**Product:** a six-axis laser welding robot arm with its floor stand and welding head

**Who needs it**
- Builders of laser welding cells, who fit it into their own machines. They supply the controller, laser source and chiller.

**Performance**
- Payload 24 kg; reach 1,730 mm from the swivel axis to the wrist centre.
- Wrist moments held continuously: roll 50, bend 50, twist 30.4 N m.
- Speeds from swivel to twist: 197, 190, 210, 410, 410 and 620 deg/s.
- Swivel 180° either way. With head and hoses fitted: roll 80°, bend 75° and twist 130° either way.
- Returns to a position within 0.1 mm.
- Weld spot 1.3 to 1.7 mm from a 600 µm fibre, at up to 3 kW and 1,070 nm.

**What it must fit**
- Mounting face 600 mm above the floor. Some builders use their own plinth: four 18 mm holes on a 335 mm square, two 12 mm pins.
- Tool flange: 62 mm locating diameter, 50 mm bore, eight M4 and one 4 mm pin on a 56 mm circle.
- A clear way of 50 mm through the last three axes, for builders' own cables.
- 17 signal wires and one air line from base to elbow.
- A 200 V servo cabinet of about 2 kW.
- QBH fibre plug; 6 mm hoses with water at 4 bar and argon at 0.1 bar.

**Conditions**
- Spatter, fume and dust: IP54.
- At most 420 kg complete; lifted by crane.
- Mechanical end stops on the first three axes, to ISO 10218-1.
- Keeps its position for two years without power, and through a battery change.
- The protective window is changed with the head in place.

**Making**
- 400 a year.
- We are a foundry and machine shop. Castings go out for heat treatment, and we can't cut bevel gears.

---

**1. What the reach and payload ask of each joint**

The links give the reach: 150 + 760 + √(795² + 200²) = 1,730 mm. The payload weighs 235 N, so 50 N m lets its centre lie 212 mm from the bend axis, which is 112 mm beyond the flange.

The worst static case is the arm stretched level, with the payload's centre at that limit. The payload alone then asks 235 N × 1.79 m = 421 N m of the shoulder. With the links I estimate 1,200 N m there and 450 N m at the elbow, both still to be tested.

| Axis | Needs, N m | Rated, N m | Ratio | Motor rpm at full speed / limit |
|---|---|---|---|---|
| Swivel | acceleration only | 740 | 121 | 3,970 / 4,500 |
| Shoulder | 1,200 | 1,225 | 121 | 3,830 / 4,500 |
| Elbow | 450 | 600 | 121 | 4,240 / 4,500 |
| Roll | 50 | 76 | 87 | 5,940 / 6,000 |
| Bend | 67.5 | 70 | 80 | 5,470 / 6,000 |
| Twist | 30.4 | 45 | 52 | 5,390 / 6,000 |

The twist gears react on the bend, hence 50 + 30.4 × 23/40 = 67.5 N m.

**2. No balancer, and a lower arm beside the turret**

A gas balancer would relieve the shoulder, but it adds mass and a part to service. By my estimate the shoulder drive holds the arm without one, but only by 2%, which isn't proof. A fork round the lower arm would need a second bearing and cheek. Instead, the arm bolts to one side of a cycloidal reducer, whose angular contact bearings carry the joint.

The lower arm is a box of about 118 × 75 mm. Its weakest section, near the elbow, has a modulus of about 85 cm³. Even the shoulder's whole peak of 3,060 N m would give only 36 MPa there, against a notched fatigue limit near 120 MPa.

**3. Iron below the elbow, aluminium above**

Each kilogram at the elbow axis costs the shoulder 9.81 × 0.76 = 7.5 N m, and only 25 N m is spare. Elbow housing, forearm and wrist frame are therefore A356. Turret and lower arm are ductile iron, and the base is grey iron.

**4. A wrist with a 50 mm hole**

The wrist ring is 128 mm square, so the passage leaves 39 mm beside it; a 60 mm motor won't fit. Nested drive tubes from the elbow would need a bevel pair for the bend as well. Bend and twist motors therefore sit in the forearm, and belts lead to strain wave reducers in the two prongs.

Roll has a hollow reducer, driven by a bevel pair from a motor lying crosswise. The same reducer at the flange would be 138 mm across, wider than the wrist. Twist therefore goes through a flat reducer, a spur pair and a hollow bevel gear.

**5. Taking out the play behind the twist reducer**

The spur pair has 0.16 mm of play at 22.5 mm radius. At the weld spot, 290 mm from the twist axis, that is 0.16 / 22.5 × 23/40 × 290 = 1.2 mm, far over the 0.1 mm allowed.

The driving spur is split, and a C-spring turns its thin half with 1,190 N. This holds 1,190 N × 15.2 mm × 40/23 = 31.5 N m at the flange, just above the 30.4 N m needed. The spring's tolerances may take that 4%, so they must be worked out or the spring made stronger. A disc spring presses the bevels together with 240 N, against 150 N of thrust.

**6. A full turn that still ends at a stop**

A fixed block takes up part of the circle, so it can't allow 180° both ways. Here a pin under the turret swings a dog against one of two folding pads, at 182°. A pad absorbs 50 kN × 24 mm = 1,200 J, my estimate for the stretched, loaded arm at full speed. It is then renewed.

Shoulder and elbow have urethane pads on cast lugs. The shoulder's peak gives 3,060 / 0.139 = 22 kN on about 33 × 24 mm of contact, less a 9.5 mm screw hole, or about 30 MPa.

That is for the motor's push, if the pad's maker allows the pressure, and not for a crash: at 190°/s the stretched, loaded arm brings roughly 1,200 × (1.79/1.94 × 190/197)² = 950 J. At the rear stop its weight adds up to 1,200 × 25/139 = 216 J, while 22 kN over the pad's whole 25 mm takes only 550 J. Before release the shoulder needs stops that take the sum, about 1,170 J, with lugs and bearings to match, and the elbow too unless its own sum clears the urethane. The model doesn't have these changes yet: it still shows the urethane pads, with the present lugs and bearings, at both joints.

**7. Fibre and hoses outside, wires inside**

Inside the wrist, the fibre would leave the flange square to the beam, climb past the end of its plug and turn back. The process sleeve runs outside instead. It is tied at the lower arm and slides through a ring on the elbow, so 2,650 mm of free length takes up the wrist's motion.

A 20 mm square stay holds the sleeve behind the optics and keeps its pull off the fibre. At 50 N it gives 50 × 352³ / (3 × 69,000 × 13,333) = 0.8 mm.

The wires loop round the swivel's central post. The wrist motors have their own harness, coiled slack round the roll shaft and unplugged in the elbow's cable box.

**8. Position kept without power**

Six encoders draw 24 µA each. A 3.6 Ah cell lasts 3.6 / 0.000144 = 25,000 h, or 2.9 years. A second socket is to take the fresh cell before the old one comes off, with diodes to keep either from charging the other; this circuit isn't in the model yet.

**9. Optics and window**

Lenses of 100 and 250 mm focal length give 0.6 × 2.5 = 1.5 mm. The focus lies 17 mm beyond the nozzle. The window sits in a drawer, and its seal slides up a 20° ramp onto a flat plate. Two screws and a thumb screw hold the drawer.

**Making, at 400 a year**
- **Large housings:** sand cast. Their inner rooms need sand cores anyway. They have mostly 1.1 to 1.5° of draft, and about 3 mm of stock on machined faces.
- **Heat treatment:** aluminium castings go out for T6, and base and stand for stress relief, before milling.
- **Stand:** laser-cut plates on a sawn 273 mm pipe, welded, then faced.
- **Sheet lids and hood:** laser cut, and bent where needed; no press tools.
- **Spur gears:** hobbed and case-hardened, with bores and journals ground afterwards.
- **Shafts, rings and head tubes:** turned. Head blocks are milled from 6061 and anodised.
- **Bought:** motors with brakes, reducers, bearings, belts, seals, optics and all bevel gears.

**Assembly and service**
1. Join base, swivel reducer and turret on the bench with the harness loop clipped in. Bolt them to the stand and add the motor.
2. Add the shoulder reducer, lower arm and motor, then the elbow.
3. Fit the roll drive with the wrist harness wound on its shaft, then the forearm and its motors.
4. Build the wrist on the bench, set it in the fork, and add its reducers and belts. The cheek bearing slides on and is bonded, so no pressing force passes through a reducer.
5. Lead on the harness, grease and close.
6. Build the head in clean air and bolt it on.

Belts are tensioned by sliding the motors under the forearm covers. The swivel's grease drain is reached through a hand hole in the stand.

**Check against the brief**
- **Reach:** met, 1,730 mm.
- **Payload:** to be tested; the shoulder has only 2% in hand. Weigh the links first; above 1,225 N m it needs a larger drive.
- **Wrist moments:** roll met, 76 against 50 N m. Bend and twist aren't shown: the bend drive has 4% in hand on estimated losses, and the cheek bearing is the weak spot: an estimated 2,250 N at 2 g against a static rating of 2,370 N. Both must be worked out, or a stronger drive and bearing fitted.
- **Speeds:** met for each axis alone. Missed for bend and twist together in the adding direction, which would need 7,440 rpm, so the controller must slow them. That stays open: the buyer must agree, or the twist needs a lower ratio.
- **Swivel range:** the joint allows it, with the stop at 182°; the slack of the outside hoses is to be tested.
- **Dressed wrist:** to be tested. I expect roll ±90°, bend −90° to +85° and twist ±150°.
- **Repeatability:** to be tested. Above 31.5 N m at the flange, the play returns.
- **Spot:** met, 1.5 mm. **3 kW:** to be tested.
- **Height, foot and flange:** met, at 600 mm, 335 mm square, and 62, 50 and 56 mm.
- **Clear way:** met, 50 mm to the flange; the head's bracket narrows it to 44 mm.
- **Wires and air:** met, 17 and one.
- **Cabinet:** 200 V met. 2 kW missed at peak: raising the stretched arm at full speed takes 1,200 × 3.32 = 4.0 kW plus losses, so the buyer must allow that or the speed be limited.
- **Fibre plug and hose sizes:** met, QBH and 6 mm. **Water and argon pressure:** to be tested.
- **IP54:** to be tested.
- **Mass:** to be tested. I estimate 371 kg; the first arm is to be weighed.
- **End stops:** fitted on all three axes; crash to be tested at full speed with 24 kg before release. Missed at the shoulder, whose urethane pads can't take the loaded arm at full speed; the elbow's crash energy is still to be worked out.
- **Position memory:** two years met, with 2.9; the battery change waits for the board's circuit.
- **Window:** met; the focusing lens is exposed while the drawer is out, so a blanking slide must be added.
- **Crane lift:** to be tested, with an M12 eyebolt on the turret and a bolted yoke. The yoke comes off before the shoulder goes back past 93°.
- **400 a year:** casting and machining hours are still to be worked out. **Shop limits:** met, with bevel gears bought and castings treated outside. The elbow and forearm castings may hold small shrinkage voids, so the first ones are sectioned.

design.py (build123d, millimetres) builds the pieces and their assembly, and ends with product, the parts list, where each made piece names the folder of its shop programs. Its other words: bodies: what moves as one, the first standing still; joins: how the copies of a body hold; joints: a tree, each at 0 in the pose drawn; flexible: thin and springy; stops: copies that meet at the end of a range; couples: gears, screws, belts and cables; followers: pushed along until they touch; order: each copy with the way it comes from, and how far; show: about six seconds of the product at work; stands: false if it is held, hung or bolted down; mounted: what a wall, door or bench holds; pushed: stays until it is moved on; in_place: wound, tied or threaded where it sits; yearly: how many are made in a year; spec: the ratings, loads, sizes and flows of such a product; drives: what moves each axis; tools: tool points with their payload; unit: two parts of one bought reducer or screw; harnesses: wires and cables with their ends, holds and runs, cut to length; tolerances: datums, sizes and fits that matter, by piece. Part 1 of 5:

FILE: design.py
"""Six-axis hollow-wrist arm, 24 kg and 1730 mm, on its pedestal, with a fibre laser welding head.

Each link has its own frame: X forward, Y to the robot's left, Z up, as with the lower arm upright and the forearm level.
Outlines and turned profiles are lists of corners, (x, y) or (radius, z), with a third number where the corner is rounded.
"""

import math
from bisect import bisect
from dataclasses import dataclass, replace
from functools import cache
from itertools import accumulate

from build123d import *


X, Y, Z = Vector(1, 0, 0), Vector(0, 1, 0), Vector(0, 0, 1)
HERE, FLIP, CUT = Location(), Rot(180, 0, 0), Mode.SUBTRACT
# Metric threads: pitch, tap drill, clearance hole, ISO 4762 head, key, counterbore.
METRIC = {3: (0.5, 2.5, 3.4, 5.5, 2.5, 6), 4: (0.7, 3.3, 4.5, 7, 3, 8), 5: (0.8, 4.2, 5.5, 8.5, 4, 9.5), 6: (1, 5, 6.6, 10, 5, 11),
          8: (1.25, 6.8, 9, 13, 6, 15), 10: (1.5, 8.5, 11, 16, 8, 18), 12: (1.75, 10.2, 13.5, 18, 10, 20), 16: (2, 14, 18, 24, 14, 34)}

KEYS = {14: (5, 2), 22: (6, 2.5), 30: (6, 1.5)}  # DIN 6885, by shaft: width, and height over the shaft; the low form on the hollow 30


def frame(origin, z, x):
    return Location(Plane(origin, x_dir=x, z_dir=z))


def polar(radius, angle, centre=(0, 0)):
    return centre[0] + radius * math.cos(math.radians(angle)), centre[1] + radius * math.sin(math.radians(angle))


def radial(radius, angle, z):
    """A place on a round wall, with Z pointing out."""
    return Rot(0, 0, angle) * frame((radius, 0, z), X, Z)


def ring(diameter, count, start=0):
    return tuple(polar(diameter / 2, start + 360 * k / count) for k in range(count))


def grid(width, height, centre=(0, 0)):
    return tuple((centre[0] + i * width / 2, centre[1] + j * height / 2) for i, j in ((-1, -1), (1, -1), (1, 1), (-1, 1)))


def shifted(points, by):
    return [(x + by[0], y + by[1], *radius) for x, y, *radius in points]


def oblong(x0, x1, y0, y1, radius=0):
    return [(x0, y0, radius), (x1, y0, radius), (x1, y1, radius), (x0, y1, radius)]


def square(size, radius=0):
    return oblong(-size / 2, size / 2, -size / 2, size / 2, radius)


@dataclass(frozen=True)
class Bolts:
    """A group of screws. at: the face of the tapped piece, Z toward the heads; grip: from there to the heads; through: the wall, if tapped right through."""
    size: int
    length: float
    grip: float
    points: tuple
    at: Location = None
    through: float = 0
    kind: str = "ISO4762"

    @property
    def pitch(self):
        return METRIC[self.size][0]

    @property
    def thread(self):
        return math.ceil(self.through + 2.5 * self.pitch if self.through else self.length - self.grip + 2 * self.pitch)

    @property
    def drilled(self):
        return self.thread + math.ceil(2 * self.pitch)

    def on(self, at):
        return replace(self, at=at)


@dataclass(frozen=True)
class Cycloidal:
    """A two-stage cycloidal reducer. Z runs from the motor to the output; the case flange seats at 0."""
    flange: float
    pilot: float
    carrier: float
    thick: float
    back: float
    out: float
    wall: float
    case_bolts: Bolts
    carrier_bolts: Bolts
    motor_bolts: Bolts

    @property
    def floor(self):
        return -self.back - 3

    @property
    def pilot_depth(self):
        return self.back - 4

    @property
    def motor(self):
        return self.floor - self.wall

    @property
    def seal(self):
        """The radius of the carrier's O-ring, inside its bolt circle."""
        return self.carrier / 2 - 27

    @property
    def rim(self):
        return self.out - REGISTER - JOINT_GAP


@dataclass(frozen=True)
class Stop:
    """The end stops of one joint, in its reducer's frame. A sector on the lower arm's hub meets a urethane pad, which lies against a cast lug of the housing."""
    joint: str
    inner: float
    floor: float
    top: float
    sector: tuple
    root: float

    @property
    def outer(self):
        return self.inner + PAD_WIDE

    @property
    def ends(self):
        """For each end of the range: the frame whose X lies on the face that is struck, and the side on which the lug stands."""
        low, high = RANGE[self.joint]
        return (Rot(0, 0, self.sector[-1] - low + OVERRUN), 1), (Rot(0, 0, self.sector[0] - high - OVERRUN), -1)

    def bolts(self, at):
        return [PAD_SCREW.on(at * turn * frame((self.inner + PAD_WIDE / 2 - 1, side * PAD_THICK, (self.floor + self.top + 1) / 2), -Y * side, X)) for turn, side in self.ends]


# ---- The chain and the pose
PEDESTAL_HEIGHT = 600
SHOULDER_HEIGHT, SHOULDER_OFFSET, LOWER_ARM, ELBOW_OFFSET, FOREARM, FLANGE_FACE = 505, 150, 760, 200, 795, 100
POSE = {"swivel": -14, "shoulder": 51, "elbow": -27, "roll": -9, "bend": 78, "twist": 5}
RANGE = {"swivel": (-180, 180), "shoulder": (-105, 155), "elbow": (-86, 160), "roll": (-200, 200), "bend": (-150, 150), "twist": (-455, 455)}
BASE = Pos(0, 0, PEDESTAL_HEIGHT) * Rot(0, 0, -90)
TURRET = BASE * Rot(0, 0, POSE["swivel"])
ARM = TURRET * Pos(SHOULDER_OFFSET, 0, SHOULDER_HEIGHT) * Rot(0, POSE["shoulder"], 0)
ELBOW = ARM * Pos(0, 0, LOWER_ARM) * Rot(0, -POSE["elbow"], 0) * Pos(0, 0, ELBOW_OFFSET)
FORE = ELBOW * Rot(POSE["roll"], 0, 0)
WRIST = FORE * Pos(FOREARM, 0, 0) * Rot(0, -POSE["bend"], 0)
TOOL = WRIST * Rot(POSE["twist"], 0, 0)
ALONG = frame((0, 0, 0), X, Y)  # Z along a link's X; outlines in (y, z)
SIDE = frame((0, 0, 0), -Y, X)  # Z to the robot's right; outlines in (x, z)

STOCK, DRAFT, LEAD_IN, FIT = 3, 1.5, 0.8, 0.04  # machining stock, casting draft, chamfer of seats, clearance of pilots
NIP = 0.15  # a crossed roller ring stands proud of its seat by more than its width's tolerance, so that its cover clamps it
O_RING, O_RING_DEPTH, O_RING_ROOM = 2, 1.6, 2.8  # cord, and its groove for a squeeze of a fifth
REGISTER, JOINT_GAP = 4, 3
DOWEL, DOWEL_LENGTH, DOWEL_DEPTH = 4, 12, 8

# ---- Drives of axes 1 to 3
CLUSTERS = [120 * group + 24 * k + 54 for group in range(3) for k in range(4)]
BIG_FRAME, BIG_SPIGOT, BIG_SHAFT, BIG_HOLES = 130, 110, 22, ring(145, 4, 45)
LARGE = Cycloidal(221, 186, 160, 25, 28, 52, 14, Bolts(10, 40, 25, ring(204, 16, 11.25)), Bolts(12, 60, 42, tuple(polar(64, a) for a in CLUSTERS)), Bolts(8, 25, 12, BIG_HOLES, through=14))
MEDIUM = Cycloidal(183, 151, 130, 20, 24, 46, 24, Bolts(8, 35, 20, ring(168, 16, 11.25)), Bolts(10, 50, 35, tuple(polar(51, a) for a in CLUSTERS)), Bolts(8, 25, 12, BIG_HOLES))
MOTOR_SEAL_SEAT = BIG_SPIGOT + 2 * O_RING_ROOM
SHORT_STACK, LONG_STACK, BIG_BRAKE, BIG_ENCODER = 76, 110, 35, 30
SWIVEL_SEAT = frame((0, 0, 190), -Z, X)
SHOULDER_Y, ELBOW_Y = -17, -53
SHOULDER_SEAT = frame((SHOULDER_OFFSET, SHOULDER_Y, SHOULDER_HEIGHT), -Y, X)
ELBOW_SEAT = frame((0, ELBOW_Y, -ELBOW_OFFSET), -Y, X)
SHOULDER_HUB, ELBOW_HUB = frame((0, SHOULDER_Y, 0), -Y, X), frame((0, ELBOW_Y, LOWER_ARM), -Y, X)
SWIVEL_MOTOR = SWIVEL_SEAT * Pos(0, 0, LARGE.motor) * Rot(0, 0, 90)
SHOULDER_MOTOR = SHOULDER_SEAT * Pos(0, 0, LARGE.motor) * Rot(0, 0, 180)
ELBOW_MOTOR = ELBOW_SEAT * Pos(0, 0, MEDIUM.motor) * Rot(0, 0, 90)
INPUT_GEAR = [(BIG_SHAFT / 2, 7), (18, 7), (18, 33), (12, 35), (12, 47), (11, 48), (3.3, 48), (3.3, 30), (BIG_SHAFT / 2, 30)]
GEAR_SCREW = Bolts(6, 30, 18, ((0, 0),), Pos(0, 0, 30))
FILL_PORT = Bolts(10, 8, 0, ((0, -80),), through=LARGE.wall)
ELBOW_FILL = Bolts(10, 10, 0, ((0, 0),), ELBOW_SEAT * frame((-100.5, 0, MEDIUM.floor + 5), -X, Y))
BASE_DRAIN, SHOULDER_DRAIN, ELBOW_DRAIN = (Bolts(10, 10, 0, ((0, 0),), at * Pos(0, 0, z)) for at, z in ((SWIVEL_SEAT, 96), (SHOULDER_HUB, 106), (ELBOW_HUB, 95)))
PAD_WIDE, PAD_THICK, LUG_THICK, OVERRUN = 34, 25, 30, 2  # the pads bear the drives' peak torque at about 30 MPa, and are renewed after a crash at speed
PAD_SCREW = Bolts(5, 12, 3, ((0, 0),), HERE)
SHOULDER_STOP = Stop("shoulder", 123, LARGE.rim + STOCK + 1, 76, (85, 90, 100, 110, 120), 112)
ELBOW_STOP = Stop("elbow", 102, MEDIUM.rim + STOCK + 1, 61, (-95, -90, -81, -72), 92)

# ---- Home marks: two drilled points that stand side by side at a joint's zero, and tell the motor's turn. On axis 6 the tool pin and the cap's upper dowel do this
MARK_D, MARK_DEPTH = 3, 2.5
MARKS = {"base": [radial(176.5, 90, 176)], "turret": [radial(181.8, 90, 196), SHOULDER_SEAT * radial(119.4, 20, 37)],
         "lower arm": [SHOULDER_HUB * radial(117.5, 20, 56), ELBOW_HUB * radial(91.4, 150, 50)], "elbow housing": [ELBOW_SEAT * radial(99.3, 150, 31)],
         "roll ring": [radial(83, 270, 5)], "forearm": [ALONG * radial(82, 270, 321), SIDE * Pos(FOREARM, 0) * radial(67, 0, 72)], "wrist": [ALONG * radial(64, 180, 73)]}

# ---- Harness fittings
TRUNK, CONDUIT, LEAD, SLEEVE = 20, 29.3, 7, 34.6  # the arm's bundle, its conduit, one motor's leads, the process sleeve
SLEEVE_GUIDE = 42.5  # the sleeve slides and turns in its ring on the elbow, so that its whole length from the hood takes up the wrist's twist
TURRET_WALL, BOX_WALL = 13.5, 11.5  # what a grommet spans in the two cable boxes

# ---- Pedestal and base
FOOT, FOOT_THICK, FOOT_HOLES, FOOT_PINS, FOOT_PIN = 375, 22, grid(335, 335), ((-130, -170), (130, -170)), 12
DATUM = 200  # three milled pads, 60 wide, for fences on the floor
FOOT_SIDE = [(FOOT / 2, -61, 20), (DATUM + STOCK, -23, 10), (DATUM + STOCK, 23, 10), (FOOT / 2, 61, 20), (FOOT / 2, FOOT / 2, 20)]
FOOT_OUTLINE = [(-FOOT / 2, -FOOT / 2, 20), *((y, -x, r) for x, y, r in FOOT_SIDE), *FOOT_SIDE, *((-y, x, r) for x, y, r in FOOT_SIDE)]
PLATE_THICK, TOP_THICK, TOP_PLATE, COLUMN_D, COLUMN_WALL = 20, 18, 390, 273, 8  # the top is faced after welding
COLUMN_LENGTH = PEDESTAL_HEIGHT - PLATE_THICK - TOP_THICK
HAND_HOLE, HAND_HOLE_D = frame((-COLUMN_D / 2, 0, COLUMN_LENGTH - 110), -X, Z), 130  # to the swivel's grease drain and carrier screws
FLOOR_PLATE, ANCHOR_HOLES, GUSSET_THICK = 560, grid(480, 480), 10
GUSSET = [(0, 0), (125, 0), (125, 20, 5), (20, 180, 5), (0, 180)]
FOOT_SEAT = FOOT_THICK - 2
FOOT_BOLTS = Bolts(16, 60, FOOT_SEAT + 3, FOOT_HOLES, HERE)
DRUM_R, DRUM_TOP, DRUM_WALL, POST_R, BASE_FLOOR = 180, 185, 10, 120, 20
WEEP_R, WEEP_D, WEEP_ANGLES, CHANNEL_WIDE, CHANNEL_DEEP = 150, 8, (60, 180, 300), 22, 6  # post and floor bear on the pedestal; three channels drain the drum into it
WEEP_HOLES = tuple(polar(WEEP_R, a) for a in WEEP_ANGLES)
BOX_BACK, BOX_FRONT, BOX_HALF, BOX_FLOOR, BOX_TOP, NECK_HALF = -312, -250, 146, 16, 150, 100
POST_TOP = SWIVEL_SEAT.position.Z - LARGE.out + REGISTER
# The swivel's stop: a pin under the turret's front lug swings a dog until that meets a crash pad, at 182 degrees either way. The pad's tube folds at 50 kN, and takes the 1200 J
# of the stretched arm with 24 kg at full speed in 24 mm, at 192 degrees; the pin stays on the dog's flank for 31 mm. A folded pad is renewed
DOG, DOG_THICK, DOG_HALF, DOG_LENGTH, DOG_SWING, DOG_WASHER, DOG_PIVOT, DOG_BORE, PIVOT_DEPTH = Pos(-290, 0, 157), 19.5, 15, 110, 24, 3, 16, 16.1, 7
DOG_SIDE = [(DOG_LENGTH, DOG_HALF, 3), (-DOG_HALF - 5, DOG_HALF, DOG_HALF)]
DOG_OUTLINE, DOG_SCREW = DOG_SIDE + [(x, -y, r) for x, y, r in DOG_SIDE[::-1]], Bolts(12, 48, 30, ((0, 0),), DOG * Pos(0, 0, -PIVOT_DEPTH))
CRASH_D, CRASH_WALL, CRASH_LENGTH, CRASH_REACH, CRASH_LEAN, CRASH_Z = 30, 2.5, 54, 77, 10, 13  # the pad stands square to the dog at half its stroke
DOG_SEATS = [DOG * Rot(0, 0, side * DOG_SWING) * Pos(CRASH_REACH, side * DOG_HALF) * Rot(0, 0, side * (90 + CRASH_LEAN)) * Pos(CRASH_LENGTH, 0) for side in (-1, 1)]  # of the pads; X leads into the cast ear
EAR_LENGTH, EAR_HALF, EAR_FLOOR = 43, 25, -3
DOG_EAR, DOG_PAD_BOLTS = oblong(-STOCK - 4.5, EAR_LENGTH + STOCK + 4.5, -EAR_HALF, EAR_HALF, 9), [Bolts(6, 50, EAR_LENGTH, ((0, 0),), at * frame((0, 0, CRASH_Z), X, Y)) for at in DOG_SEATS]
STOP_PIN, STOP_PIN_HOLE, STOP_PIN_LENGTH, STOP_PIN_AT = 25, 24.97, 60, Pos(206, 0, 163)
LOOP_R = 146  # the harness loop round axis 1
CLIP_TAB = 8
CLIP_REACH = TRUNK / 2 + CLIP_TAB
BASE_CLIP = Rot(0, 0, 225) * frame((LOOP_R - CLIP_REACH + 7, 0, BASE_FLOOR), Z, X)
PANEL = frame((BOX_BACK, 0, BOX_TOP / 2), -X, -Y)
PANEL_THICK, HATCH_THICK, LID_THICK = 4, 3, 2
PANEL_FACE = PANEL * Pos(0, 0, PANEL_THICK)
PANEL_OUTLINE = oblong(-BOX_HALF + 2, BOX_HALF - 2, -73, 73, 6)
PANEL_BOLTS = Bolts(5, 12, PANEL_THICK, (*grid(272, 130), (10, 66), (10, -66)), PANEL)
MAIN_SOCKETS, AIR_INLET, USER_SOCKET, EARTH_STUD = ((-54, 0), (-104, 0)), (-6, 32), (2, -19), (112, 46)
SOCKET_PITCHES, SOCKET_WIDTH = (83, 70), 32  # screw holes of the heavy-duty bulkhead housings, sizes 10B and 6B
SOCKET_BOLTS = Bolts(4, 8, 4, tuple(p for c, pitch in zip(MAIN_SOCKETS, SOCKET_PITCHES) for p in grid(SOCKET_WIDTH, pitch, c)), PANEL_FACE, PANEL_THICK)
USER_BOLTS = Bolts(3, 6, 3, grid(29.4, 29.4), through=PANEL_THICK)  # shell size 20 flange
LUG = 0.8  # a ring terminal's thickness
EARTH_SCREW = Bolts(5, 12, LUG, ((0, 0),), frame((BOX_FRONT - 13, 7.5 - NECK_HALF, 95), -X, Z))
NECK = oblong(13 - NECK_HALF, NECK_HALF - 13, BASE_FLOOR, BOX_TOP - 20, 8)
BULKHEAD_X, BULKHEAD_THICK, BULKHEAD_EYE, BULKHEAD_SQUEEZE = -187, 20, (-40, 55), 3  # keeps dust and splashes in the drum out of the connector box
USER_HOLE, AIR_HOLE = 29, 21
AIR_PORT, AIR_PORT_PITCH = 16.66, 1.337  # 3/8 pipe thread, ISO 7
SPARE_LID, SPARE_WINDOW = oblong(26, 90, 6, 52, 3), oblong(40, 76, 16, 42, 3)
BATTERY_LID = [(28, -61, 3), (127, -61, 3), (140, -48, 3), (140, 32, 3), (94, 32, 3), (94, -2, 3), (28, -2, 3)]
BATTERY_WINDOW = [(40, -50.5, 3), (127, -50.5, 3), (127, 20, 3), (104, 20, 3), (104, -11, 3), (40, -11, 3)]
SPARE_BOLTS = Bolts(4, 8, HATCH_THICK, grid(52, 34, (58, 29)), PANEL_FACE, PANEL_THICK, "ISO7380")
BATTERY_BOLTS = replace(SPARE_BOLTS, points=((34, -54), (34, -8), (100, 26), (122, -56)))
BOARD_SIZE, BOARD_THICK, BOARD_AT, STANDOFF, STANDOFF_D = (60, 36), 1.6, (72, -31), 10, 4.2
BOARD_HOLES = grid(52, 28)
BOARD = PANEL_FACE * Pos(*BOARD_AT, HATCH_THICK - STANDOFF) * FLIP
BOARD_BOLTS = Bolts(3, 6, BOARD_THICK, BOARD_HOLES, BOARD)
CELL_AT, CELL_D, CELL_LENGTH, CELL_HEIGHT = (115.5, -15), 17, 50, 10.5
HOLDER = PANEL_FACE * Pos(*CELL_AT) * FLIP
HOLDER_BOLTS = Bolts(3, 6, 3, ((0, -30), (0, 30)), HOLDER, HATCH_THICK)

# ---- Turret. Rows: height, back, front, right, left, fullness
TURRET_UNDER, COLLAR_R = DRUM_TOP + JOINT_GAP, 121
TURRET_ROWS = [(178, -177, 177, -177, 177, 2), (215, -184, 186, -178, 186, 2), (260, -184, 204, -168, 192, 2.1), (310, -176, 226, -162, 198, 2.2), (345, -150, 238, -148, 190, 2.3),
               (372, -92, 246, -116, 162, 2.4), (392, -10, 251, -80, 118, 2.7), (412, 44, 256, -69, 66, 3.2), (445, 60, 261, -68, 30, 4), (490, 60, 262, -68, 16, 4.5)]
TURRET_ROOM = [(203, -168, 169, -164, 170, 2), (260, -171, 190, -155, 179, 2.1), (305, -163, 210, -146, 184, 2.2), (338, -140, 221, -133, 177, 2.3), (360, -88, 228, -108, 152, 2.4), (377, -10, 232, -70, 112, 2.6)]
NECK_ROOM = {350: oblong(50, 218, -36, 95, 40), 389: oblong(66, 229, -36, 54, 24)}
CHEEK = [(0, LARGE.motor - STOCK), (96, LARGE.motor - STOCK, 4), (120, -26, 10), (121, SHOULDER_Y), (119, LARGE.rim + STOCK), (0, LARGE.rim + STOCK)]
SWEEP_R, MOTOR_FACE_R = 180, 92
# The arm is lifted upright on three legs, with the shoulder at 10 and the elbow at -86 degrees. A DIN 580 M12 eyebolt (340 kg) in place of the cheek's screw carries 260 kg, the yoke's eyes the rest
EYE_SEAT, EYE_BOSS = 126, 32
CHEEK_SCREW = Bolts(12, 20, 0, ((0, 0),), SHOULDER_SEAT * radial(EYE_SEAT, 90, SHOULDER_Y))
MOTOR_WELL, MOTOR_WELL_Y = [(-124, 290, 20), (75, 290, 20), (75, 412, 20), (40, 452, 20), (-124, 452, 20)], (-82, 92)
CABLE_BOX, CABLE_BOX_Y = oblong(-92, 84, 212, 322, 14), 240
CABLE_LID = SIDE * Pos(0, 0, CABLE_BOX_Y)
CABLE_LID_BOLTS = Bolts(5, 12, LID_THICK, (*grid(160, 94, (-4, 267)), (-4, 218.5), (-4, 315.5)), CABLE_LID)
CONDUIT_FOOT, GLAND_HOLE = (36, -198, 321), 40
RIM_LUG, RIM_LUG_Y, LUG_PIN = oblong(20, 82, 217, 240, 6), 232, (52, 216)
FRONT_LUG, FRONT_LUG_HALF = oblong(160, 229, 190, 228, 5), 45
RIM_GUSSET = {140: oblong(18, 84, 186, 242, 6), 204: oblong(22, 80, 218, 239, 6)}
FRONT_RIB, FRONT_RIB_Y = [(160, 222, 4), (174, 222, 4), (235, 334, 6), (214, 352, 4), (196, 334, 4)], 62  # leads the shoulder's stop lug down into the wall
TURRET_CLIP = Rot(0, 0, 275) * frame((LOOP_R - CLIP_REACH + 5, 0, TURRET_UNDER), -Z, X)
FLOOR_SLOT, FLOOR_SLOT_WIDTH = (polar(LOOP_R, 226), polar(LOOP_R, 250)), 36
YOKE_THICK, YOKE_EYES = 20, ((321.5, 496), (-238.5, 496))  # 130 MPa at its screws, should the arm hang flat from the yoke alone
YOKE_HEIGHT = 285
YOKE_PAD = frame((-192, 0, 0), -X, -Y)
YOKE = [(48, 262, 8), (48, 335, 12), (306, 338, 4), (311, 380, 6), (344, 409, 6), (344, 518, 12), (299, 518, 12), (299, 451, 6), (222, 394, 120), (120, 378, 120), (0, 410, 60), (-215, 440, 20), (-215, 518, 12),
        (-262, 518, 12), (-262, 384, 8), (-48, 335, 12), (-48, 262, 8)]  # for shipping; it comes off before the shoulder is run back past 93 degrees
YOKE_BOLTS = Bolts(12, 40, YOKE_THICK, ((-26, YOKE_HEIGHT), (26, YOKE_HEIGHT)), YOKE_PAD, 28)

# ---- Lower arm. Rows: from the shoulder, inner and outer face (to the right), back, front, fullness
ARM_ROWS = [(20, 88, 134, -100, 100, 5), (90, 92, 152, -95, 86, 5), (150, 110, 173, -90, 62, 5), (220, 127, 195, -88, 43, 5), (300, 137, 210, -88, 32, 6), (395, 140, 215, -89, 29, 6),
            (500, 140, 211, -87, 28, 6), (580, 133, 197, -81, 34, 5), (650, 120, 173, -72, 48, 5), (730, 104, 141, -62, 62, 5)]
ARM_ROOM = [(136, 118, 155, -79, 53, 3), (170, 127, 168, -78, 44, 3.5), (220, 138, 184, -77, 32, 4), (300, 147, 197, -75, 19, 4), (395, 150, 200, -74, 14, 4), (500, 150, 198, -74, 15, 4), (580, 144, 186, -70, 23, 4), (628, 136, 171, -64, 31, 3)]
LOWER_HUB = [(0, 41), (118, 41), (117, 80, 60), (102, 123, 8), (0, 126)]
UPPER_HUB = [(0, 35), (92, 35), (90, 92, 12), (0, 95)]
HUB_DISH = [(0, 106), (80, 108, 5), (90, 150), (0, 153)]
DRAIN_BOSS = 36
ARM_WINDOWS, ARM_WINDOW_D = ((-26, 300), (-26, 435)), 56
HOOD_SPAN, HOOD_FRONT, HOOD_BACK, HOOD_OUT, HOOD_IN, HOOD_BEND, ARM_FLAT = (338, 452), 26, -85, 266, 168, 3, 219  # the legs are shorter than the web, to clear the punch
HOOD_MID, HOOD_ROOM, HOOD_HOLE = sum(HOOD_SPAN) / 2, 10, 6
HOOD_BOLTS = [Bolts(5, 10, LID_THICK, ((0, -36), (0, 36)), frame((x, -177, HOOD_MID), way, Y), 12, "ISO7380") for x, way in ((HOOD_FRONT, X), (HOOD_BACK, -X))]
SADDLE_X, SADDLE_SPAN = -26, 60
TIE_SLOTS, TIE_AT = [oblong(x - 1.5, x + 1.5, -5, 5, 1.5) for x in (-8, 8)], 45  # for the tie of the process sleeve
SADDLE_BOLTS = Bolts(5, 12, 3, ring(SADDLE_SPAN, 2), frame((0, -ARM_FLAT, HOOD_MID), -Y, X) * Rot(0, -DRAFT, 0) * Pos(SADDLE_X, 0))

# ---- Elbow housing and roll drive
BARREL_R, BARREL_BACK, BARREL_FRONT = 84, 135, 304
BARREL_BEAD = [(BARREL_R - 3, 163), (BARREL_R + 6, 166, 3), (BARREL_R + 6, 174, 3), (BARREL_R - 3, 177)]
ELBOW_DRUM = [(0, -91), (100, -91, 4), (101.5, ELBOW_Y), (99, MEDIUM.rim + STOCK), (0, MEDIUM.rim + STOCK)]
ELBOW_WEB = [(-20, -230, 10), (60, -276, 10), (299, -68, 12), (299, -20, 10), (142, -20, 10), (142, -89, 3), (56, -89, 22), (-20, -125, 10)]
WEB_ROOM = [(46, -150), (100, -227), (284, -67, 6), (284, -50), (152, -50), (152, -100, 12), (46, -100, 6)]
WEB_RIGHT, WEB_LEFT, ELBOW_MOTOR_FACE, SCALLOP_D = 62, 35, 172, 11
WEB_OVAL, WEB_OVAL_AT = oblong(-24, 24, -12, 12, 11), SIDE * Pos(140, -168) * Rot(0, 0, 41)
ELBOW_BOX_Y, BOX_COVER_DEPTH = 172, 52
ELBOW_BOX = [(141, -78, 18), (194, -142, 18), (299, -50, 30), (299, 24, 30), (260, 64, 30), (141, 64, 22)]
ELBOW_BOX_ROOT = [(137, -79, 20), (193, -147, 20), (303, -52, 30), (303, 62, 14), (288, 82, 14), (137, 82, 12)]
BOX_COVER = SIDE * Pos(0, 0, ELBOW_BOX_Y)
BOX_COVER_BOLTS = Bolts(5, 20, 10, ((186, 58.5), (240, 58.5), (293.5, 8), (293.5, -34), (222, -110), (146.5, -20)), BOX_COVER)
SCALLOP_WALL = 4  # the cover has a cast boss behind each screw's scallop
SCALLOP_BOSS = [(0, -STOCK), (SCALLOP_D / 2 + SCALLOP_WALL, -STOCK), (SCALLOP_D / 2 + SCALLOP_WALL + 1.5, BOX_COVER_DEPTH), (0, BOX_COVER_DEPTH)]
BOX_ROOF = Vector(0, -ELBOW_BOX_Y - STOCK, ELBOW_BOX[-1][1] - ELBOW_BOX_ROOT[-1][1]).normalized()
SLEEVE_BOLTS = Bolts(5, 12, 3, SADDLE_BOLTS.points, frame(Vector(206, 0, ELBOW_BOX_ROOT[-1][1]) + BOX_ROOF * 68, BOX_ROOF.cross(X), BOX_ROOF) * Rot(0, 0, 5), 16)
CONDUIT_ENTRY = frame((167.5, -ELBOW_BOX_Y, -110), Vector(-64, 0, -53), Y)
LEAD_ENTRY, LEAD_HOLE = frame((141, -ELBOW_BOX_Y, -54), -X, Y), 16
USER_PLATE = frame((0, 40, 0), Y, X)  # outlines in (x, -z)
USER_OUTLINE = [(104, 92, 8), (262, 92, 8), (104, 230, 8)]
USER_PLATE_BOLTS = Bolts(4, 10, PANEL_THICK, ((111, 99), (238, 99), (111, 210)), USER_PLATE, kind="ISO7380")
ELBOW_SOCKET, ELBOW_AIR, ELBOW_GROMMET = (172, 123), (132, 168), (136, 126)
ROLL_SEAT, ROLL_FLANGE, ROLL_PILOT, ROLL_OUT, ROLL_IN = 154, 138, 116, 180, 123
ROLL_BEARING, ROLL_FLOAT, RING_PILOT = (90, 130, 16), 1, 136  # the reducer locates axis 4; this crossed roller's one-piece outer ring floats either way
ROLL_BEARING_X, ROLL_SHOULDER_D, SHAFT_END = BARREL_FRONT - ROLL_BEARING[2], 120, BARREL_FRONT + 3
BARREL_ROOM = [(0, -22), (85, -20), (85, 42), (66, 44), (66, ROLL_SEAT - STOCK), (55, ROLL_SEAT - STOCK), (55, 176), (75, 176, 6), (75, 278, 6), (57, 278), (57, 338), (0, 340)]  # its rear print keeps the roll drive's way in clear of the upper stop lug
TIE_BAR = 200  # between two windows from the cable box into the barrel
BARREL_WINDOWS = [oblong(TIE_BAR - 22, TIE_BAR - 4, 0, 45, 8), oblong(TIE_BAR + 4, TIE_BAR + 28, -58, 45, 8)]
PASSAGE, TUBE_D, TUBE_SPAN = 50, 55, (48, 334)
# The guard tube steps up from its hardened seal track to its glued seat, and to a head that stops on the roll shaft and seals in the forearm
TUBE_BODY, TUBE_SEAT, SHAFT_BORE, FORE_BORE, TRACK_END, TUBE_GROOVE = 55.4, 56, 56.04, 58, 68, 328
TUBE_HEAD, GROOVE_FLOOR = FORE_BORE - 0.2, FORE_BORE - 2 * O_RING_DEPTH
GUARD_TUBE = [(d / 2, x) for d, x in (
    (PASSAGE, TUBE_SPAN[0]), (TUBE_D - 2, TUBE_SPAN[0]), (TUBE_D, TUBE_SPAN[0] + 3), (TUBE_D, TRACK_END), (TUBE_BODY, TRACK_END), (TUBE_BODY, ROLL_OUT - 1), (TUBE_SEAT, ROLL_OUT), (TUBE_SEAT, SHAFT_END - NIP),
    (TUBE_HEAD, SHAFT_END - NIP), (TUBE_HEAD, TUBE_GROOVE), (GROOVE_FLOOR, TUBE_GROOVE), (GROOVE_FLOOR, TUBE_GROOVE + O_RING_ROOM), (TUBE_HEAD, TUBE_GROOVE + O_RING_ROOM),
    (TUBE_HEAD, TUBE_SPAN[1] - LEAD_IN), (TUBE_HEAD - 2 * LEAD_IN, TUBE_SPAN[1]), (PASSAGE, TUBE_SPAN[1]))]
ROLL_CASE_BOLTS = Bolts(5, 20, 10, ring(127, 12, 15), ALONG * Pos(0, 0, ROLL_SEAT) * FLIP)
ROLL_SHAFT_BOLTS = Bolts(5, 16, 8, ring(76, 8), ALONG * Pos(0, 0, ROLL_OUT))
ROLL_GEAR_BOLTS = Bolts(3, 10, 5, ring(94, 8), ALONG * Pos(0, 0, ROLL_IN) * FLIP, 6)
FOREARM_WALL, HEAD_SEAT_D = 336, 82
FOREARM_BOLTS = Bolts(6, 40, FOREARM_WALL - SHAFT_END, ring(70, 8, 22.5), ALONG * Pos(0, 0, SHAFT_END))
WIRE_WAY, WIRE_WAY_R, WIRE_WAY_SLOPE, BUSH_DEPTH, BUSH_BORE, BUSH_LENGTH, DRIVER_HOLE = 12, 37.5, 22, 16, 9.4, 16, 9
ROLL_SHAFT = [(SHAFT_BORE / 2 + LEAD_IN, 178), (31.5, 178), (31.98, 178.5), (31.98, ROLL_OUT), (45, ROLL_OUT), (45, ROLL_OUT + 8), (31, ROLL_OUT + 8), (31, ROLL_BEARING_X - 5), (50, ROLL_BEARING_X - 5), (50, ROLL_BEARING_X),
              (45, ROLL_BEARING_X), (45, SHAFT_END - NIP - LEAD_IN), (45 - LEAD_IN, SHAFT_END - NIP), (SHAFT_BORE / 2 + 0.3, SHAFT_END - NIP), (SHAFT_BORE / 2, SHAFT_END - NIP - LEAD_IN), (SHAFT_BORE / 2, 178 + LEAD_IN)]
ROLL_SEAL, TUBE_SEAL, FORE_SPIGOT = (105, 120, 7), (TUBE_D, 68, 8), 100
SEAL_SLEEVE = [(50.02, 0), (51.7, 0), (52.5, 1.5), (52.5, 11), (50.02, 11)]  # the lip would wear a groove into aluminium
ROLL_RING = [(54, ROLL_FLOAT), (65.5, ROLL_FLOAT), (65.5, -2), (RING_PILOT / 2 - 0.5, -2), ((RING_PILOT - FIT) / 2, -1.5), ((RING_PILOT - FIT) / 2, 0),
             (BARREL_R - 1, 0), (BARREL_R - 1, 9), (BARREL_R - 2, 10), (60.5, 10), (60, 9.5), (60, 2.5), (54, 2.5)]
ROLL_RING_BOLTS = Bolts(5, 16, 4.5, ring(148, 8, 22.5), ALONG * Pos(0, 0, BARREL_FRONT))
CASE_BACK, ROLL_APEX, ROLL_PAD_Y, PINION_BORE = 48, 86, 78, 40
GEAR_CASE, CASE_FLANGE = [(0, CASE_BACK - 5), (58, CASE_BACK - 5, 8), (62, 125), (0, 125)], 119
GEAR_CASE_ROOM = [(0, 20), (29, 21), (29, 60), (50, 60, 6), (55, 112), (55, 126), (63, 130), (63, 165), (0, 167)]
GEAR_CASE_BOLTS = Bolts(5, 20, 10, tuple(polar(77, a) for a in (20, 75, 130, 230, 285, 340)), ALONG * Pos(0, 0, BARREL_BACK) * FLIP)
SMALL_FRAME, SMALL_SPIGOT, SMALL_SHAFT, SMALL_STACK, SMALL_BRAKE, SMALL_ENCODER = 60, 50, 14, 70, 30, 24
SMALL_HOLES = ring(70, 4, 45)
ROLL_MOTOR = frame((ROLL_APEX, -ROLL_PAD_Y, 0), Y, -Z)
ROLL_MOTOR_BOLTS = Bolts(4, 14, 6, SMALL_HOLES, ROLL_MOTOR * FLIP)
BEVEL_MODULE, BEVEL_PINION, BEVEL_WHEEL, BEVEL_FACE = 2, 23, 40, 8.5
ROLL_GREASE = Bolts(6, 6, -0.5, ((0, 0),), frame((ROLL_APEX, 60, 0), Y, X), 8, "ISO4026")
ROLL_VENT = ROLL_GREASE.on(frame((68, 0, 59.5), Z, X))
ROLL_WHEEL, ROLL_PINION = frame((ROLL_APEX, 0, 0), X, -Y), frame((ROLL_APEX, 0, 0), -Y, -X)
BELT_SHAFT, ROLL_MOTOR_SHAFT, PINION_SHIM = 19, 30, 0.5  # the roll pinion seats on the shaft's end, over a shim that sets its cone distance
WHEEL_SHIM, WHEEL_FLANGE, WHEEL_SPIGOT = 0.5, 102, 64  # the wheel's shim is chosen from 0.2 to 0.8 in steps of 0.05, for a stack of 0.25 either way
PINION_SCREW = Bolts(5, 20, 11, ((0, 0),), Pos(0, 0, ROLL_MOTOR_SHAFT))
ROLL_BACKLASH, TWIST_BACKLASH = 0.08, 0.004  # of each bevel pair; the twist pair, which follows its reducer, is lapped and sprung flank to flank

# ---- Forearm
FORE_BACK, FORE_TOP, FORE_HALF, PRONG_R, FORK_HALF, COVER_THICK = 316, 120, 88, 66, 66, 3
TOP_SLOPE, BELLY_SLOPE, BELLY_TOP, FORE_END = 11, 10, -14, FOREARM + PRONG_R
NOSE_TOP, NOSE_BOTTOM = PRONG_R * math.tan(math.radians(45 - TOP_SLOPE / 2)), -PRONG_R * math.tan(math.radians(45 + BELLY_SLOPE / 2))
FORE_OUTLINE = [(FORE_BACK, -34, 16), (FORE_END - (BELLY_TOP - NOSE_BOTTOM) / math.tan(math.radians(BELLY_SLOPE)), BELLY_TOP, 300), (FORE_END, NOSE_BOTTOM, PRONG_R), (FORE_END, NOSE_TOP, PRONG_R),
                (FORE_END - (FORE_TOP - NOSE_TOP) / math.tan(math.radians(TOP_SLOPE)), FORE_TOP, 500), (336, FORE_TOP, 18), (FORE_BACK, 98, 18)]
FORE_HUB = [(0, BARREL_FRONT - 5), (53, BARREL_FRONT - STOCK), (53, FORE_BACK - 4), (82, FORE_BACK - STOCK), (82, 334, 10), (24, 400), (0, 402)]
FORE_RIM, BELT_FLOOR, DRIVE_SEAT, PRONG_BOSS_Y, PRONG_BOSS_R, FORK_ROOT, TUNNEL_TOP = 12, 72, 68, 59, 64, 605, 40
MOTOR_ROOM = [(326, 50, 4), (345, 50, 4), (352, 45, 4), (560, 45, 8), (594, 70, 8), (594, 100, 4), (520, 114, 100), (340, 114, 8), (326, 98, 8)]
COVER_SCREWS = ((323, -22), (345, 114), (440, 114), (560, 106.5), (650, 89.4), (755, 69), (850, 24), (828, -50), (656, -37.4), (558, -20.7), (420, -15.5))
COVER_BOLTS = [Bolts(4, 10, COVER_THICK, tuple((x, -side * z) for x, z in COVER_SCREWS), frame((0, side * FORE_HALF, 0), Y * side, X), kind="ISO7380") for side in (-1, 1)]
FORE_FIXINGS = Bolts(6, 10, 0, ((-235, -66), (-235, 66)), Pos(FORE_END, 0, NOSE_TOP + 1) * Rot(0, TOP_SLOPE, 0))  # for the user's gear
BELT_PITCH, BELT_WIDTH, PULLEY_TEETH, PULLEY_D, PULLEY_WIDTH, GROOVE_D, GROOVE_DEPTH = 5, 9, 24, 37.06, 11.5, 3.2, 2.2  # HTD 5M
PULLEY = [(7, 0), (21.5, 0), (21.5, 1), (PULLEY_D / 2, 1), (PULLEY_D / 2, PULLEY_WIDTH), (7.3, PULLEY_WIDTH), (7, PULLEY_WIDTH - 0.3)]
BELT_LENGTH, WRIST_MOTOR_Z = {-1: 950, 1: 740}, 78  # bend on the right (-1), twist on the left (1)
BELT_SPAN = {side: (length - PULLEY_TEETH * BELT_PITCH) / 2 for side, length in BELT_LENGTH.items()}
MOTOR_SEAT = {side: frame((FOREARM - math.sqrt(span ** 2 - WRIST_MOTOR_Z ** 2), side * DRIVE_SEAT, WRIST_MOTOR_Z), Y * side, X) for side, span in BELT_SPAN.items()}
WRIST_MOTOR = {side: seat * Rot(0, 0, 180) for side, seat in MOTOR_SEAT.items()}
PRONG_SEAT = {side: frame((FOREARM, side * DRIVE_SEAT, 0), Y * side, X) for side in (-1, 1)}
MOTOR_PLATE, MOTOR_PLATE_THICK, PLATE_RECESS, MOTOR_WINDOW = oblong(-50, 50, -30.5, 30.5, 7), 4, oblong(-53, 53, -31.5, 31.5, 6.5), oblong(-34, 34, -31, 31, 6.5)
MOTOR_PLATE_BOLTS = Bolts(4, 12, MOTOR_PLATE_THICK, grid(82, 40), through=10)
WRIST_MOTOR_BOLTS = Bolts(4, 10, 6, SMALL_HOLES, through=MOTOR_PLATE_THICK)
WAVE_FLANGE, WAVE_PILOT, WAVE_BOSS = 110, 92, 50  # the wrist's strain wave reducers
BEND_CASE, BEND_OUT, BEND_BOSS_END = -26, -28, -32  # the bend's is of the long, high-torque kind; from its seat outward
WAVE_CASE_BOLTS = Bolts(4, 12, 3, ring(101, 12, 15), through=DRIVE_SEAT - PRONG_BOSS_Y)
TWIST_OUT, TWIST_NOSE, TWIST_RELIEF = -10, 40, 0.8  # the twist's is flat; its output is flush, and its boss is stepped back over the idler

# ---- Wrist
WRIST_SIZE, WRIST_CORNER, WRIST_BACK, WRIST_FRONT, CAP_THICK = 128, 48, 60, 85, 9
TWIST_CHEEK = [(-32.5, -32.5, 32.5), (66, -32.5, 4), (66, 32.5, 4), (-32.5, 32.5, 32.5)]
BEND_CHEEK = [(-47, -47, 47), (64, -47, 4), (64, 47, 4), (-47, 47, 47)]
WRIST_RING = square(WRIST_SIZE, WRIST_CORNER)
BEND_FACE, CHEEK_INSIDE, GEAR_FLOOR, GEAR_RIM, GEAR_ROOM_D = DRIVE_SEAT + BEND_OUT, 26, 31, 53, 51.5
BEND_STEPS = ((PRONG_BOSS_R + 3.5, PRONG_BOSS_Y - JOINT_GAP), (WAVE_PILOT / 2 + JOINT_GAP, BEND_FACE))  # the right side is milled clear of the prong and of the reducer: how far forward, and to what level
BEND_BOLTS = Bolts(5, 16, 8, tuple(polar(38, 90 + 22.5 * k) for k in range(9)), frame((0, -BEND_FACE, 0), Y, X))
SPUR_MODULE, SPUR_TEETH, SPUR_WIDTH, SPUR_BACKLASH, SPUR_Y, SPUR_TOP = 1.5, 30, 6.4, 0.08, 42, 52.5
IDLER_X, IDLER_HUB, IDLER_WIDTH, IDLER_JOURNAL = SPUR_MODULE * SPUR_TEETH, 30, SPUR_TOP - SPUR_Y, 14
SPUR_R = SPUR_MODULE * (SPUR_TEETH + 2) / 2
# The cheek bearing covers the gear's screws, and so goes on after them. It slides onto its journal and is bonded there, so that no pressing force passes through the reducer
SPUR_JOURNAL = 11.98
DRIVE_SPUR = [(r, SPUR_WIDTH + z) for r, z in ((0, -23.5), (5.5, -23.5), (SPUR_JOURNAL / 2, -23), (SPUR_JOURNAL / 2, -14.7), (7.49, -14.7), (7.49, -SPUR_WIDTH), (SPUR_R, -SPUR_WIDTH), (SPUR_R, 0), (7.98, 0), (7.98, 2), (7.5, 2.5), (0, 2.5))]
IDLER_SPUR = [(IDLER_HUB / 2 + 0.5, 0), (SPUR_R, 0), (SPUR_R, IDLER_WIDTH), (IDLER_HUB / 2, IDLER_WIDTH), (IDLER_HUB / 2, 0.5)]
# The drive spur is split. A flat C-spring, opened by 1 mm over two pins, turns its thin half against the idler's other flanks with 1190 N at 970 MPa: 31.5 N m at the flange, more than the allowed moment
SCISSOR_WIDTH, SCISSOR_BORE, SCISSOR_R, SCISSOR_ANGLES, SCISSOR_PIN, SCISSOR_PIN_LENGTHS = 4, 15, 16, (30, -6), 5, (14, 8)
# Out of mesh the long pin stops the thin half 0.12 mm past its place. The thin half enters first; the pulley is then turned against the held flange, and the wide half slides in on its chamfered tooth ends
SCISSOR_PIN_ROOM, SCISSOR_PIN_LEAD, TOOTH_LEAD, TOOTH_LEAD_ANGLE = 5.4, 0.4, 0.3, 30
SCISSOR_TURN = math.degrees((SPUR_BACKLASH - 0.001) / (IDLER_X / 2))
SCISSOR_PINS = [polar(SCISSOR_R, a) for a in SCISSOR_ANGLES]  # in the drive gear and in the thin half
SCISSOR_SPUR = [(SCISSOR_BORE / 2, 0), (SPUR_R, 0), (SPUR_R, SCISSOR_WIDTH), (SCISSOR_BORE / 2 + 0.5, SCISSOR_WIDTH), (SCISSOR_BORE / 2, SCISSOR_WIDTH - 0.5)]
SPRING_R, SPRING_WIDE, SPRING_THICK, SPRING_ARC, SPRING_PRELOAD = 15, 8.5, 4, 322, 3.5  # flat wire on edge, bent so many degrees further than it sits
SPRING_NOTCHES = [polar(SCISSOR_R, (SPRING_ARC - 360 + side * (SCISSOR_ANGLES[0] - SCISSOR_ANGLES[1] - 2 * SCISSOR_TURN)) / 2) for side in (-1, 1)]
SPRING_KEEPER = [(6.05, 0), (7.5, 0), (7.5, 0.7), (18, 0.7), (18, 1.8), (10, 1.8), (10, 5.9), (7.7, 5.9), (7.7, 1.8), (6.05, 1.8)]
# The idler runs on a matched pair of angular contact bearings, back to back, clamped on its axle. The axle slides in two bronze cups, and a disc spring holds the bevel pinion in mesh with 240 N,
# against 150 N of thrust at the allowed moment. It gives 0.15 mm, for 0.06 mm of run-out and heat; a shim sets its height
IDLER_BEARING, IDLER_BEARING_Y, AXLE_R = (10, 26, 8), (34, 43.5), (IDLER_JOURNAL - 0.01) / 2
CUP_SEAT, CUP_DEPTH, CUP_WALL, CUP_PRESS = 18, 4, 1, 0.03
AXLE_CUP = [(0, -CUP_DEPTH), (CUP_SEAT / 2 - 0.3, -CUP_DEPTH), ((CUP_SEAT + CUP_PRESS) / 2, 0.4 - CUP_DEPTH), ((CUP_SEAT + CUP_PRESS) / 2, 0), (CUP_SEAT / 2 + CUP_WALL, 0), (CUP_SEAT / 2 + CUP_WALL, CUP_WALL),
            (IDLER_JOURNAL / 2 + 0.3, CUP_WALL), (IDLER_JOURNAL / 2, CUP_WALL - 0.3), (IDLER_JOURNAL / 2, CUP_WALL - CUP_DEPTH), (0, CUP_WALL - CUP_DEPTH)]

MESH_SPRING, MESH_SPRING_FREE, MESH_SPRING_FITTED, IDLER_SHIM = (6.2, 12.5, 0.5), 0.85, 0.65, 0.3  # DIN 2093 B 12.5
CAP_TOP = GEAR_RIM + CUP_DEPTH - CUP_WALL - IDLER_SHIM - MESH_SPRING_FITTED
IDLER_AXLE = [(0, 28.5), (AXLE_R - 0.3, 28.5), (AXLE_R, 28.8), (AXLE_R, IDLER_BEARING_Y[0]), (5, IDLER_BEARING_Y[0]), (5, 47), (4.5, 47.5), (0, 47.5)]
IDLER_CAP = [(2.25, 48), (4.6, 48), (5, 48.4), (5, 51.5), (AXLE_R, 51.5), (AXLE_R, CAP_TOP - 0.3), (AXLE_R - 0.3, CAP_TOP), (4.5, CAP_TOP), (2.25, CAP_TOP - 2.25)]
AXLE_SCREW = Bolts(4, 16, CAP_TOP - IDLER_AXLE[-1][1], ((0, 0),), Pos(0, 0, IDLER_AXLE[-1][1]), kind="ISO10642")
LEFT, IDLER = frame((0, 0, 0), Y, X), frame((IDLER_X, 0, 0), Y, -X)
SPUR_BOLTS = Bolts(4, 8, 2.2, ring(24, 6), LEFT * Pos(0, 0, SPUR_TOP) * FLIP)
CHEEK_BEARING, FLANGE_BEARING, FLANGE_SEAL, CHEEK_SEAL = (12, 28, 7), (80, 96, 8), (85, 100, 6), (WAVE_BOSS, 58, 4)
CHEEK_BOSS = 36  # backs the cheek bearing's seat, out to the edge of the passage
GEAR_LID, GEAR_LID_THICK, GEAR_LID_SINK = [(-32.5, -32.5, 32.5), (75, -32.5, 9), (75, 32.5, 9), (-32.5, 32.5, 32.5)], 4, 6.8
LID_COLLAR, LID_HEIGHT, LID_BORE = 64, 5.5, 54  # the cheek seal stands on a shoulder in a collar, its lip 1.6 mm from the end of its track
GEAR_LID_RECESS, GEAR_LID_PINS = oblong(-50, 75.5, -34, 34, 8.5), ((69, -24), (69, 24))
GEAR_LID_BOLTS = Bolts(3, 10, GEAR_LID_THICK, ((IDLER_X / 2, -27.5), (IDLER_X / 2, 27.5), (59, -26.5), (59, 26.5)), LEFT * Pos(0, 0, GEAR_RIM), kind="ISO10642")
WRIST_GREASE = [replace(ROLL_GREASE, at=frame((IDLER_X, SPUR_Y, side * TWIST_CHEEK[2][1]), Z * side, X), through=7) for side in (1, -1)]  # inlet and vent
WHEEL_ROOM = (57.4, 90, 60.5)  # inner and outer diameter, floor
PASSAGE_SEAL, PASSAGE_CORD, PASSAGE_GROOVE = 55.4, 1.5, (71, 73)  # closes the gear room toward the passage
WHEEL_BACK = WRIST_FRONT - FLANGE_BEARING[2]
CAP_EDGE, CAP_BORE, CAP_PINS, WHEEL_PILOT = 1.5, FLANGE_BEARING[1] - 5, ring(113, 2, 90), 64
CAP_BOLTS = Bolts(5, 12, 3.5, ring(124, 4, 45), ALONG * Pos(0, 0, WRIST_FRONT))
FLANGE_NOSE, NOSE_HEIGHT = 62, 5
FLANGE = [(WHEEL_PILOT / 2 + 0.4, WHEEL_BACK + NIP), (39.5, WHEEL_BACK + NIP), (40, WHEEL_BACK + NIP + 0.5), (40, WRIST_FRONT), (42.5, WRIST_FRONT), (42.5, 94.5), (42, FLANGE_FACE - NOSE_HEIGHT), (30.98, FLANGE_FACE - NOSE_HEIGHT),
          (30.98, FLANGE_FACE - 0.3), (30.68, FLANGE_FACE), (PASSAGE / 2, FLANGE_FACE), (PASSAGE / 2, WHEEL_BACK + 3), (WHEEL_PILOT / 2, WHEEL_BACK + 3), (WHEEL_PILOT / 2, WHEEL_BACK + NIP + 0.4)]
WHEEL_BOLTS = Bolts(3, 16, 12, ring(71, 8), ALONG * Pos(0, 0, WHEEL_BACK))
TOOL_BOLTS = Bolts(4, 16, 10, ring(56, 8, 22.5), ALONG * Pos(0, 0, FLANGE_FACE))
TOOL_PIN, TOOL_PIN_D, TOOL_PIN_DEPTH = (0, 28), 4, 6

# ---- Welding head: Z up the beam
BRACKET_THICK, BRACKET_RECESS, BRACKET_BORE, HEAD_OFFSET = 14, 4, 44, -66
BRACKET = [(HEAD_OFFSET - 28, -50, 6), (50, -50, 50), (50, 50, 50), (HEAD_OFFSET - 28, 50, 6)]
BODY_DEEP, BODY_WIDE, BODY_TOP, BODY_BOTTOM, BLOCK_BOTTOM = 64, 56, 88, -50, -108
HEAD = TOOL * Pos(FLANGE_FACE + BRACKET_THICK - BRACKET_RECESS + BODY_DEEP / 2, HEAD_OFFSET, 0)
BODY_EDGE, BLOCK_EDGE, BLOCK_FRONT, BLOCK_HALF, BLOCK_BORE = 2, 3, 34, 31, 22
LAND_THICK, LAND_RAMP, LAND_ANGLE, BLOCK_PINS = 2, 3, 20, ((0, -23.5), (0, 23.5))  # the window's seal slides up a ramp onto one flat plate; two dowels centre the nozzle
BLOCK_TOP, LAND_EDGE = BODY_BOTTOM - LAND_THICK, LAND_RAMP * math.tan(math.radians(LAND_ANGLE))
# The stay holds the process sleeve's end behind the optics, so that the fibre carries none of its pull: it gives 0.8 mm at 50 N and yields at 600 N. A rebate brings the clip over the beam
STAY, STAY_SPAN, STAY_CLIP_Z, STAY_TILT, STAY_REBATE, REBATE_Z = 20, (18, 442), 430, 30, 7.5, 416
STAY_AT = Pos(STAY_REBATE - SLEEVE / 2 - 2 - STAY / 2, (BODY_WIDE + STAY) / 2, 0)
STAY_BOLTS = Bolts(6, 35, STAY, ((0, -26), (0, -78)), frame((0, -STAY / 2, 0), Y, X))
STAY_CLIP = frame((STAY / 2 - STAY_REBATE, 0, STAY_CLIP_Z), X, -Y) * Rot(0, 0, -STAY_TILT)
BODY_OUTLINE, BLOCK_OUTLINE = oblong(-BODY_DEEP / 2, BODY_DEEP / 2, -BODY_WIDE / 2, BODY_WIDE / 2), oblong(-BODY_DEEP / 2, BLOCK_FRONT, -BLOCK_HALF, BLOCK_HALF, 4)
HEAD_BOLTS = Bolts(5, 16, 8.5, grid(40, 70), frame((-BODY_DEEP / 2, 0, 0), -X, Y))
BLOCK_BOLTS = Bolts(4, 40, 32, grid(52, 46), Pos(0, 0, BODY_BOTTOM) * FLIP)
LENS_D, LENS_THICK, APERTURE, CELL_THREAD = 30, 5, 26, 36
FOCAL_LENGTHS, SILICA_INDEX = (100, 250), 1.45  # a beam of 20 mm, in focus 17 mm beyond the tip; a 600 um fibre gives a spot of 1.5 mm
FINE_PITCH = {12: 1, 20: 1, 24: 1, 30: 1, 36: 1.5}  # ISO 261
FOCUS_CELL, BARREL_CELL, SOCKET_DEPTH = 10, 20, 12  # depths of the fine threads
WATER_PORTS, WATER_X, WATER_D, GAS_Z, GAS_DEPTH = (55, -33), 24, 5, -92, 24
DRAWER_SLOT, DRAWER_DEEP, WINDOW_THICK = oblong(-20, 50, -18, 18, 6.5), 12, 2
DRAWER_HALF, DRAWER_HEIGHT, DRAWER_FRONT, DRAWER_BORE, DRAWER_PLAY, WINDOW_SEAT = 25, 27, BLOCK_FRONT + 5, 24, 0.2, 3.6
DRAWER_SIDE = [(-19.5, 17.8, 7), (16, 17.8, 0), (26, 12, 6), (BLOCK_FRONT, 12, 5.5), (BLOCK_FRONT, DRAWER_HALF, 0), (DRAWER_FRONT, DRAWER_HALF, 0)]
DRAWER = [(x, -y, r) for x, y, r in DRAWER_SIDE] + DRAWER_SIDE[::-1]
DRAWER_BOLTS = Bolts(3, 10, DRAWER_FRONT - BLOCK_FRONT, ((-14, -20), (14, -20)), frame((BLOCK_FRONT, 0, BLOCK_TOP), X, Y))
DRAWER_KNOB = Bolts(4, 8, 0, ((0, -7),), frame((DRAWER_FRONT, 0, 0), X, Y))
DRAWER_LOCK = Bolts(4, 16, 16 - BLOCK_HALF + DRAWER_SIDE[0][1], ((-12, BLOCK_TOP - DRAWER_DEEP / 2),), SIDE * Pos(0, 0, BLOCK_HALF), 13)  # a thumb screw, which bears on the tray's side
BARREL_SCREW = Bolts(4, 5, 0, ((0, 0),), radial(25, 250, 18))  # closes a fixing hole for a hose clip
BARREL_LENGTH, COLLIMATOR_LENGTH, NOZZLE_LENGTH, HOLDER_LENGTH, TIP_LENGTH = 53, 70, 102, 34, 22


def stub(diameter, length):
    """A threaded stub under z = 0, with its chamfer and relief."""
    r, pitch = diameter / 2, FINE_PITCH[diameter]
    return [(r - 0.8 * pitch, -length), (r, 0.8 * pitch - length), (r, -2 * pitch), (r - 0.8 * pitch, -2 * pitch), (r - 0.8 * pitch, 0)]


def socket(diameter, top, depth):
    """A fine thread down from top, and the run-out under it."""
    r, core = diameter / 2, (diameter - FINE_PITCH[diameter]) / 2
    return [(r, top), (r, top - depth), (core, top - depth), (core, top - depth - 3)]


def lens_cell(top, depth):
    return [*socket(CELL_THREAD, top, depth), (LENS_D / 2 + 0.05, top - depth - 3), (LENS_D / 2 + 0.05, top - depth - 6), (APERTURE / 2, top - depth - 6)]


LENS_BARREL = [(APERTURE / 2, -10), *stub(CELL_THREAD, 10), (25, 0), (25, BARREL_LENGTH), *lens_cell(BARREL_LENGTH, BARREL_CELL)]
COLLIMATOR = [(11, -10), *stub(CELL_THREAD, 10), (26.5, 0), (26.5, COLLIMATOR_LENGTH - 2), (24.5, COLLIMATOR_LENGTH), *socket(30, COLLIMATOR_LENGTH, SOCKET_DEPTH), (11, COLLIMATOR_LENGTH - SOCKET_DEPTH - 3)]
NOZZLE_TUBE = [(10, -10), *stub(CELL_THREAD, 10), (22, 0), (22, 40), (20, 42), (19, NOZZLE_LENGTH - 4), (15, NOZZLE_LENGTH), *socket(24, NOZZLE_LENGTH, SOCKET_DEPTH), (10, NOZZLE_LENGTH - SOCKET_DEPTH - 3)]
TIP_HOLDER = [(5.5, -10), *stub(24, 10), (14.5, 0), (14.5, 10), (12.5, 11), (12, HOLDER_LENGTH - 4), (9, HOLDER_LENGTH), *socket(12, HOLDER_LENGTH, 10)[:3]]
TIP_BORE, TIP_THROAT = 8, 15  # the beam is 5 mm across at the entry and 3.3 mm at the throat
NOZZLE_TIP = [(3, -8), *stub(12, 8), (8, 0), (8, 6), (4, TIP_LENGTH), (3, TIP_LENGTH)]
LENS_RING = [(13.5, 0), (16.5, 0), (16.5, 3), (17, 3), (CELL_THREAD / 2, 4), (CELL_THREAD / 2, 9), (13.5, 9)]  # each ends 2 mm short of what follows
RING_PIN_HOLES, RING_PIN, RING_PIN_DEPTH = ring(31, 2), 1.5, 3


# ================================================================ features
def corners(points):
    """For each corner of an outline: where its arc starts, its middle and where it ends (one point, if it is sharp)."""
    out = []
    for before, here, after in zip(points[-1:] + points[:-1], points, points[1:] + points[:1]):
        p, radius = Vector(*here[:2]), here[2] if len(here) > 2 else 0
        a, b = (Vector(*before[:2]) - p).normalized(), (Vector(*after[:2]) - p).normalized()
        half = math.acos(max(-1, min(1, a.dot(b)))) / 2
        out.append((p + a * (radius / math.tan(half)), p + (a + b).normalized() * (radius / math.sin(half) - radius), p + b * (radius / math.tan(half))) if radius else (p,))
    return out


def sketch(points, at=HERE):
    turns, edges = corners(list(points)), []
    for here, after in zip(turns, turns[1:] + turns[:1]):
        if len(here) == 3:
            edges.append(Edge.make_three_point_arc(*here))
        if (after[0] - here[-1]).length > 1e-5:
            edges.append(Edge.make_line(here[-1], after[0]))
    face = Face(Wire(edges))
    return (face if face.normal_at().Z > 0 else -face).moved(at)


def inset(points, by):
    """An anticlockwise outline, moved inward."""
    out = []
    for before, here, after in zip(points[-1:] + points[:-1], points, points[1:] + points[:1]):
        p = Vector(*here[:2])
        a, b = (p - Vector(*before[:2])).normalized(), (Vector(*after[:2]) - p).normalized()
        q = p + (Z.cross(a) + Z.cross(b)) * (by / (1 + a.dot(b)))
        out.append((q.X, q.Y, max(here[2] - by * math.copysign(1, a.cross(b).Z), 3)))
    return out


def spot(at, *point):
    return (at * Pos(*point)).position if point else at.position


def way(at, direction=Z):
    return spot(at, *direction) - at.position


def turned(profile, at=HERE, mode=Mode.ADD):
    revolve(sketch(profile, at * Rot(90, 0, 0)), Axis(at.position, way(at)), mode=mode)


def disc(diameter, z0, z1, at=HERE, mode=Mode.ADD, bore=0):
    turned([(bore / 2, z0), (diameter / 2, z0), (diameter / 2, z1), (bore / 2, z1)], at, mode)


def slab(points, z0, z1, at=HERE, mode=Mode.ADD):
    extrude(sketch(points, at * Pos(0, 0, z0)), z1 - z0, dir=way(at), mode=mode)
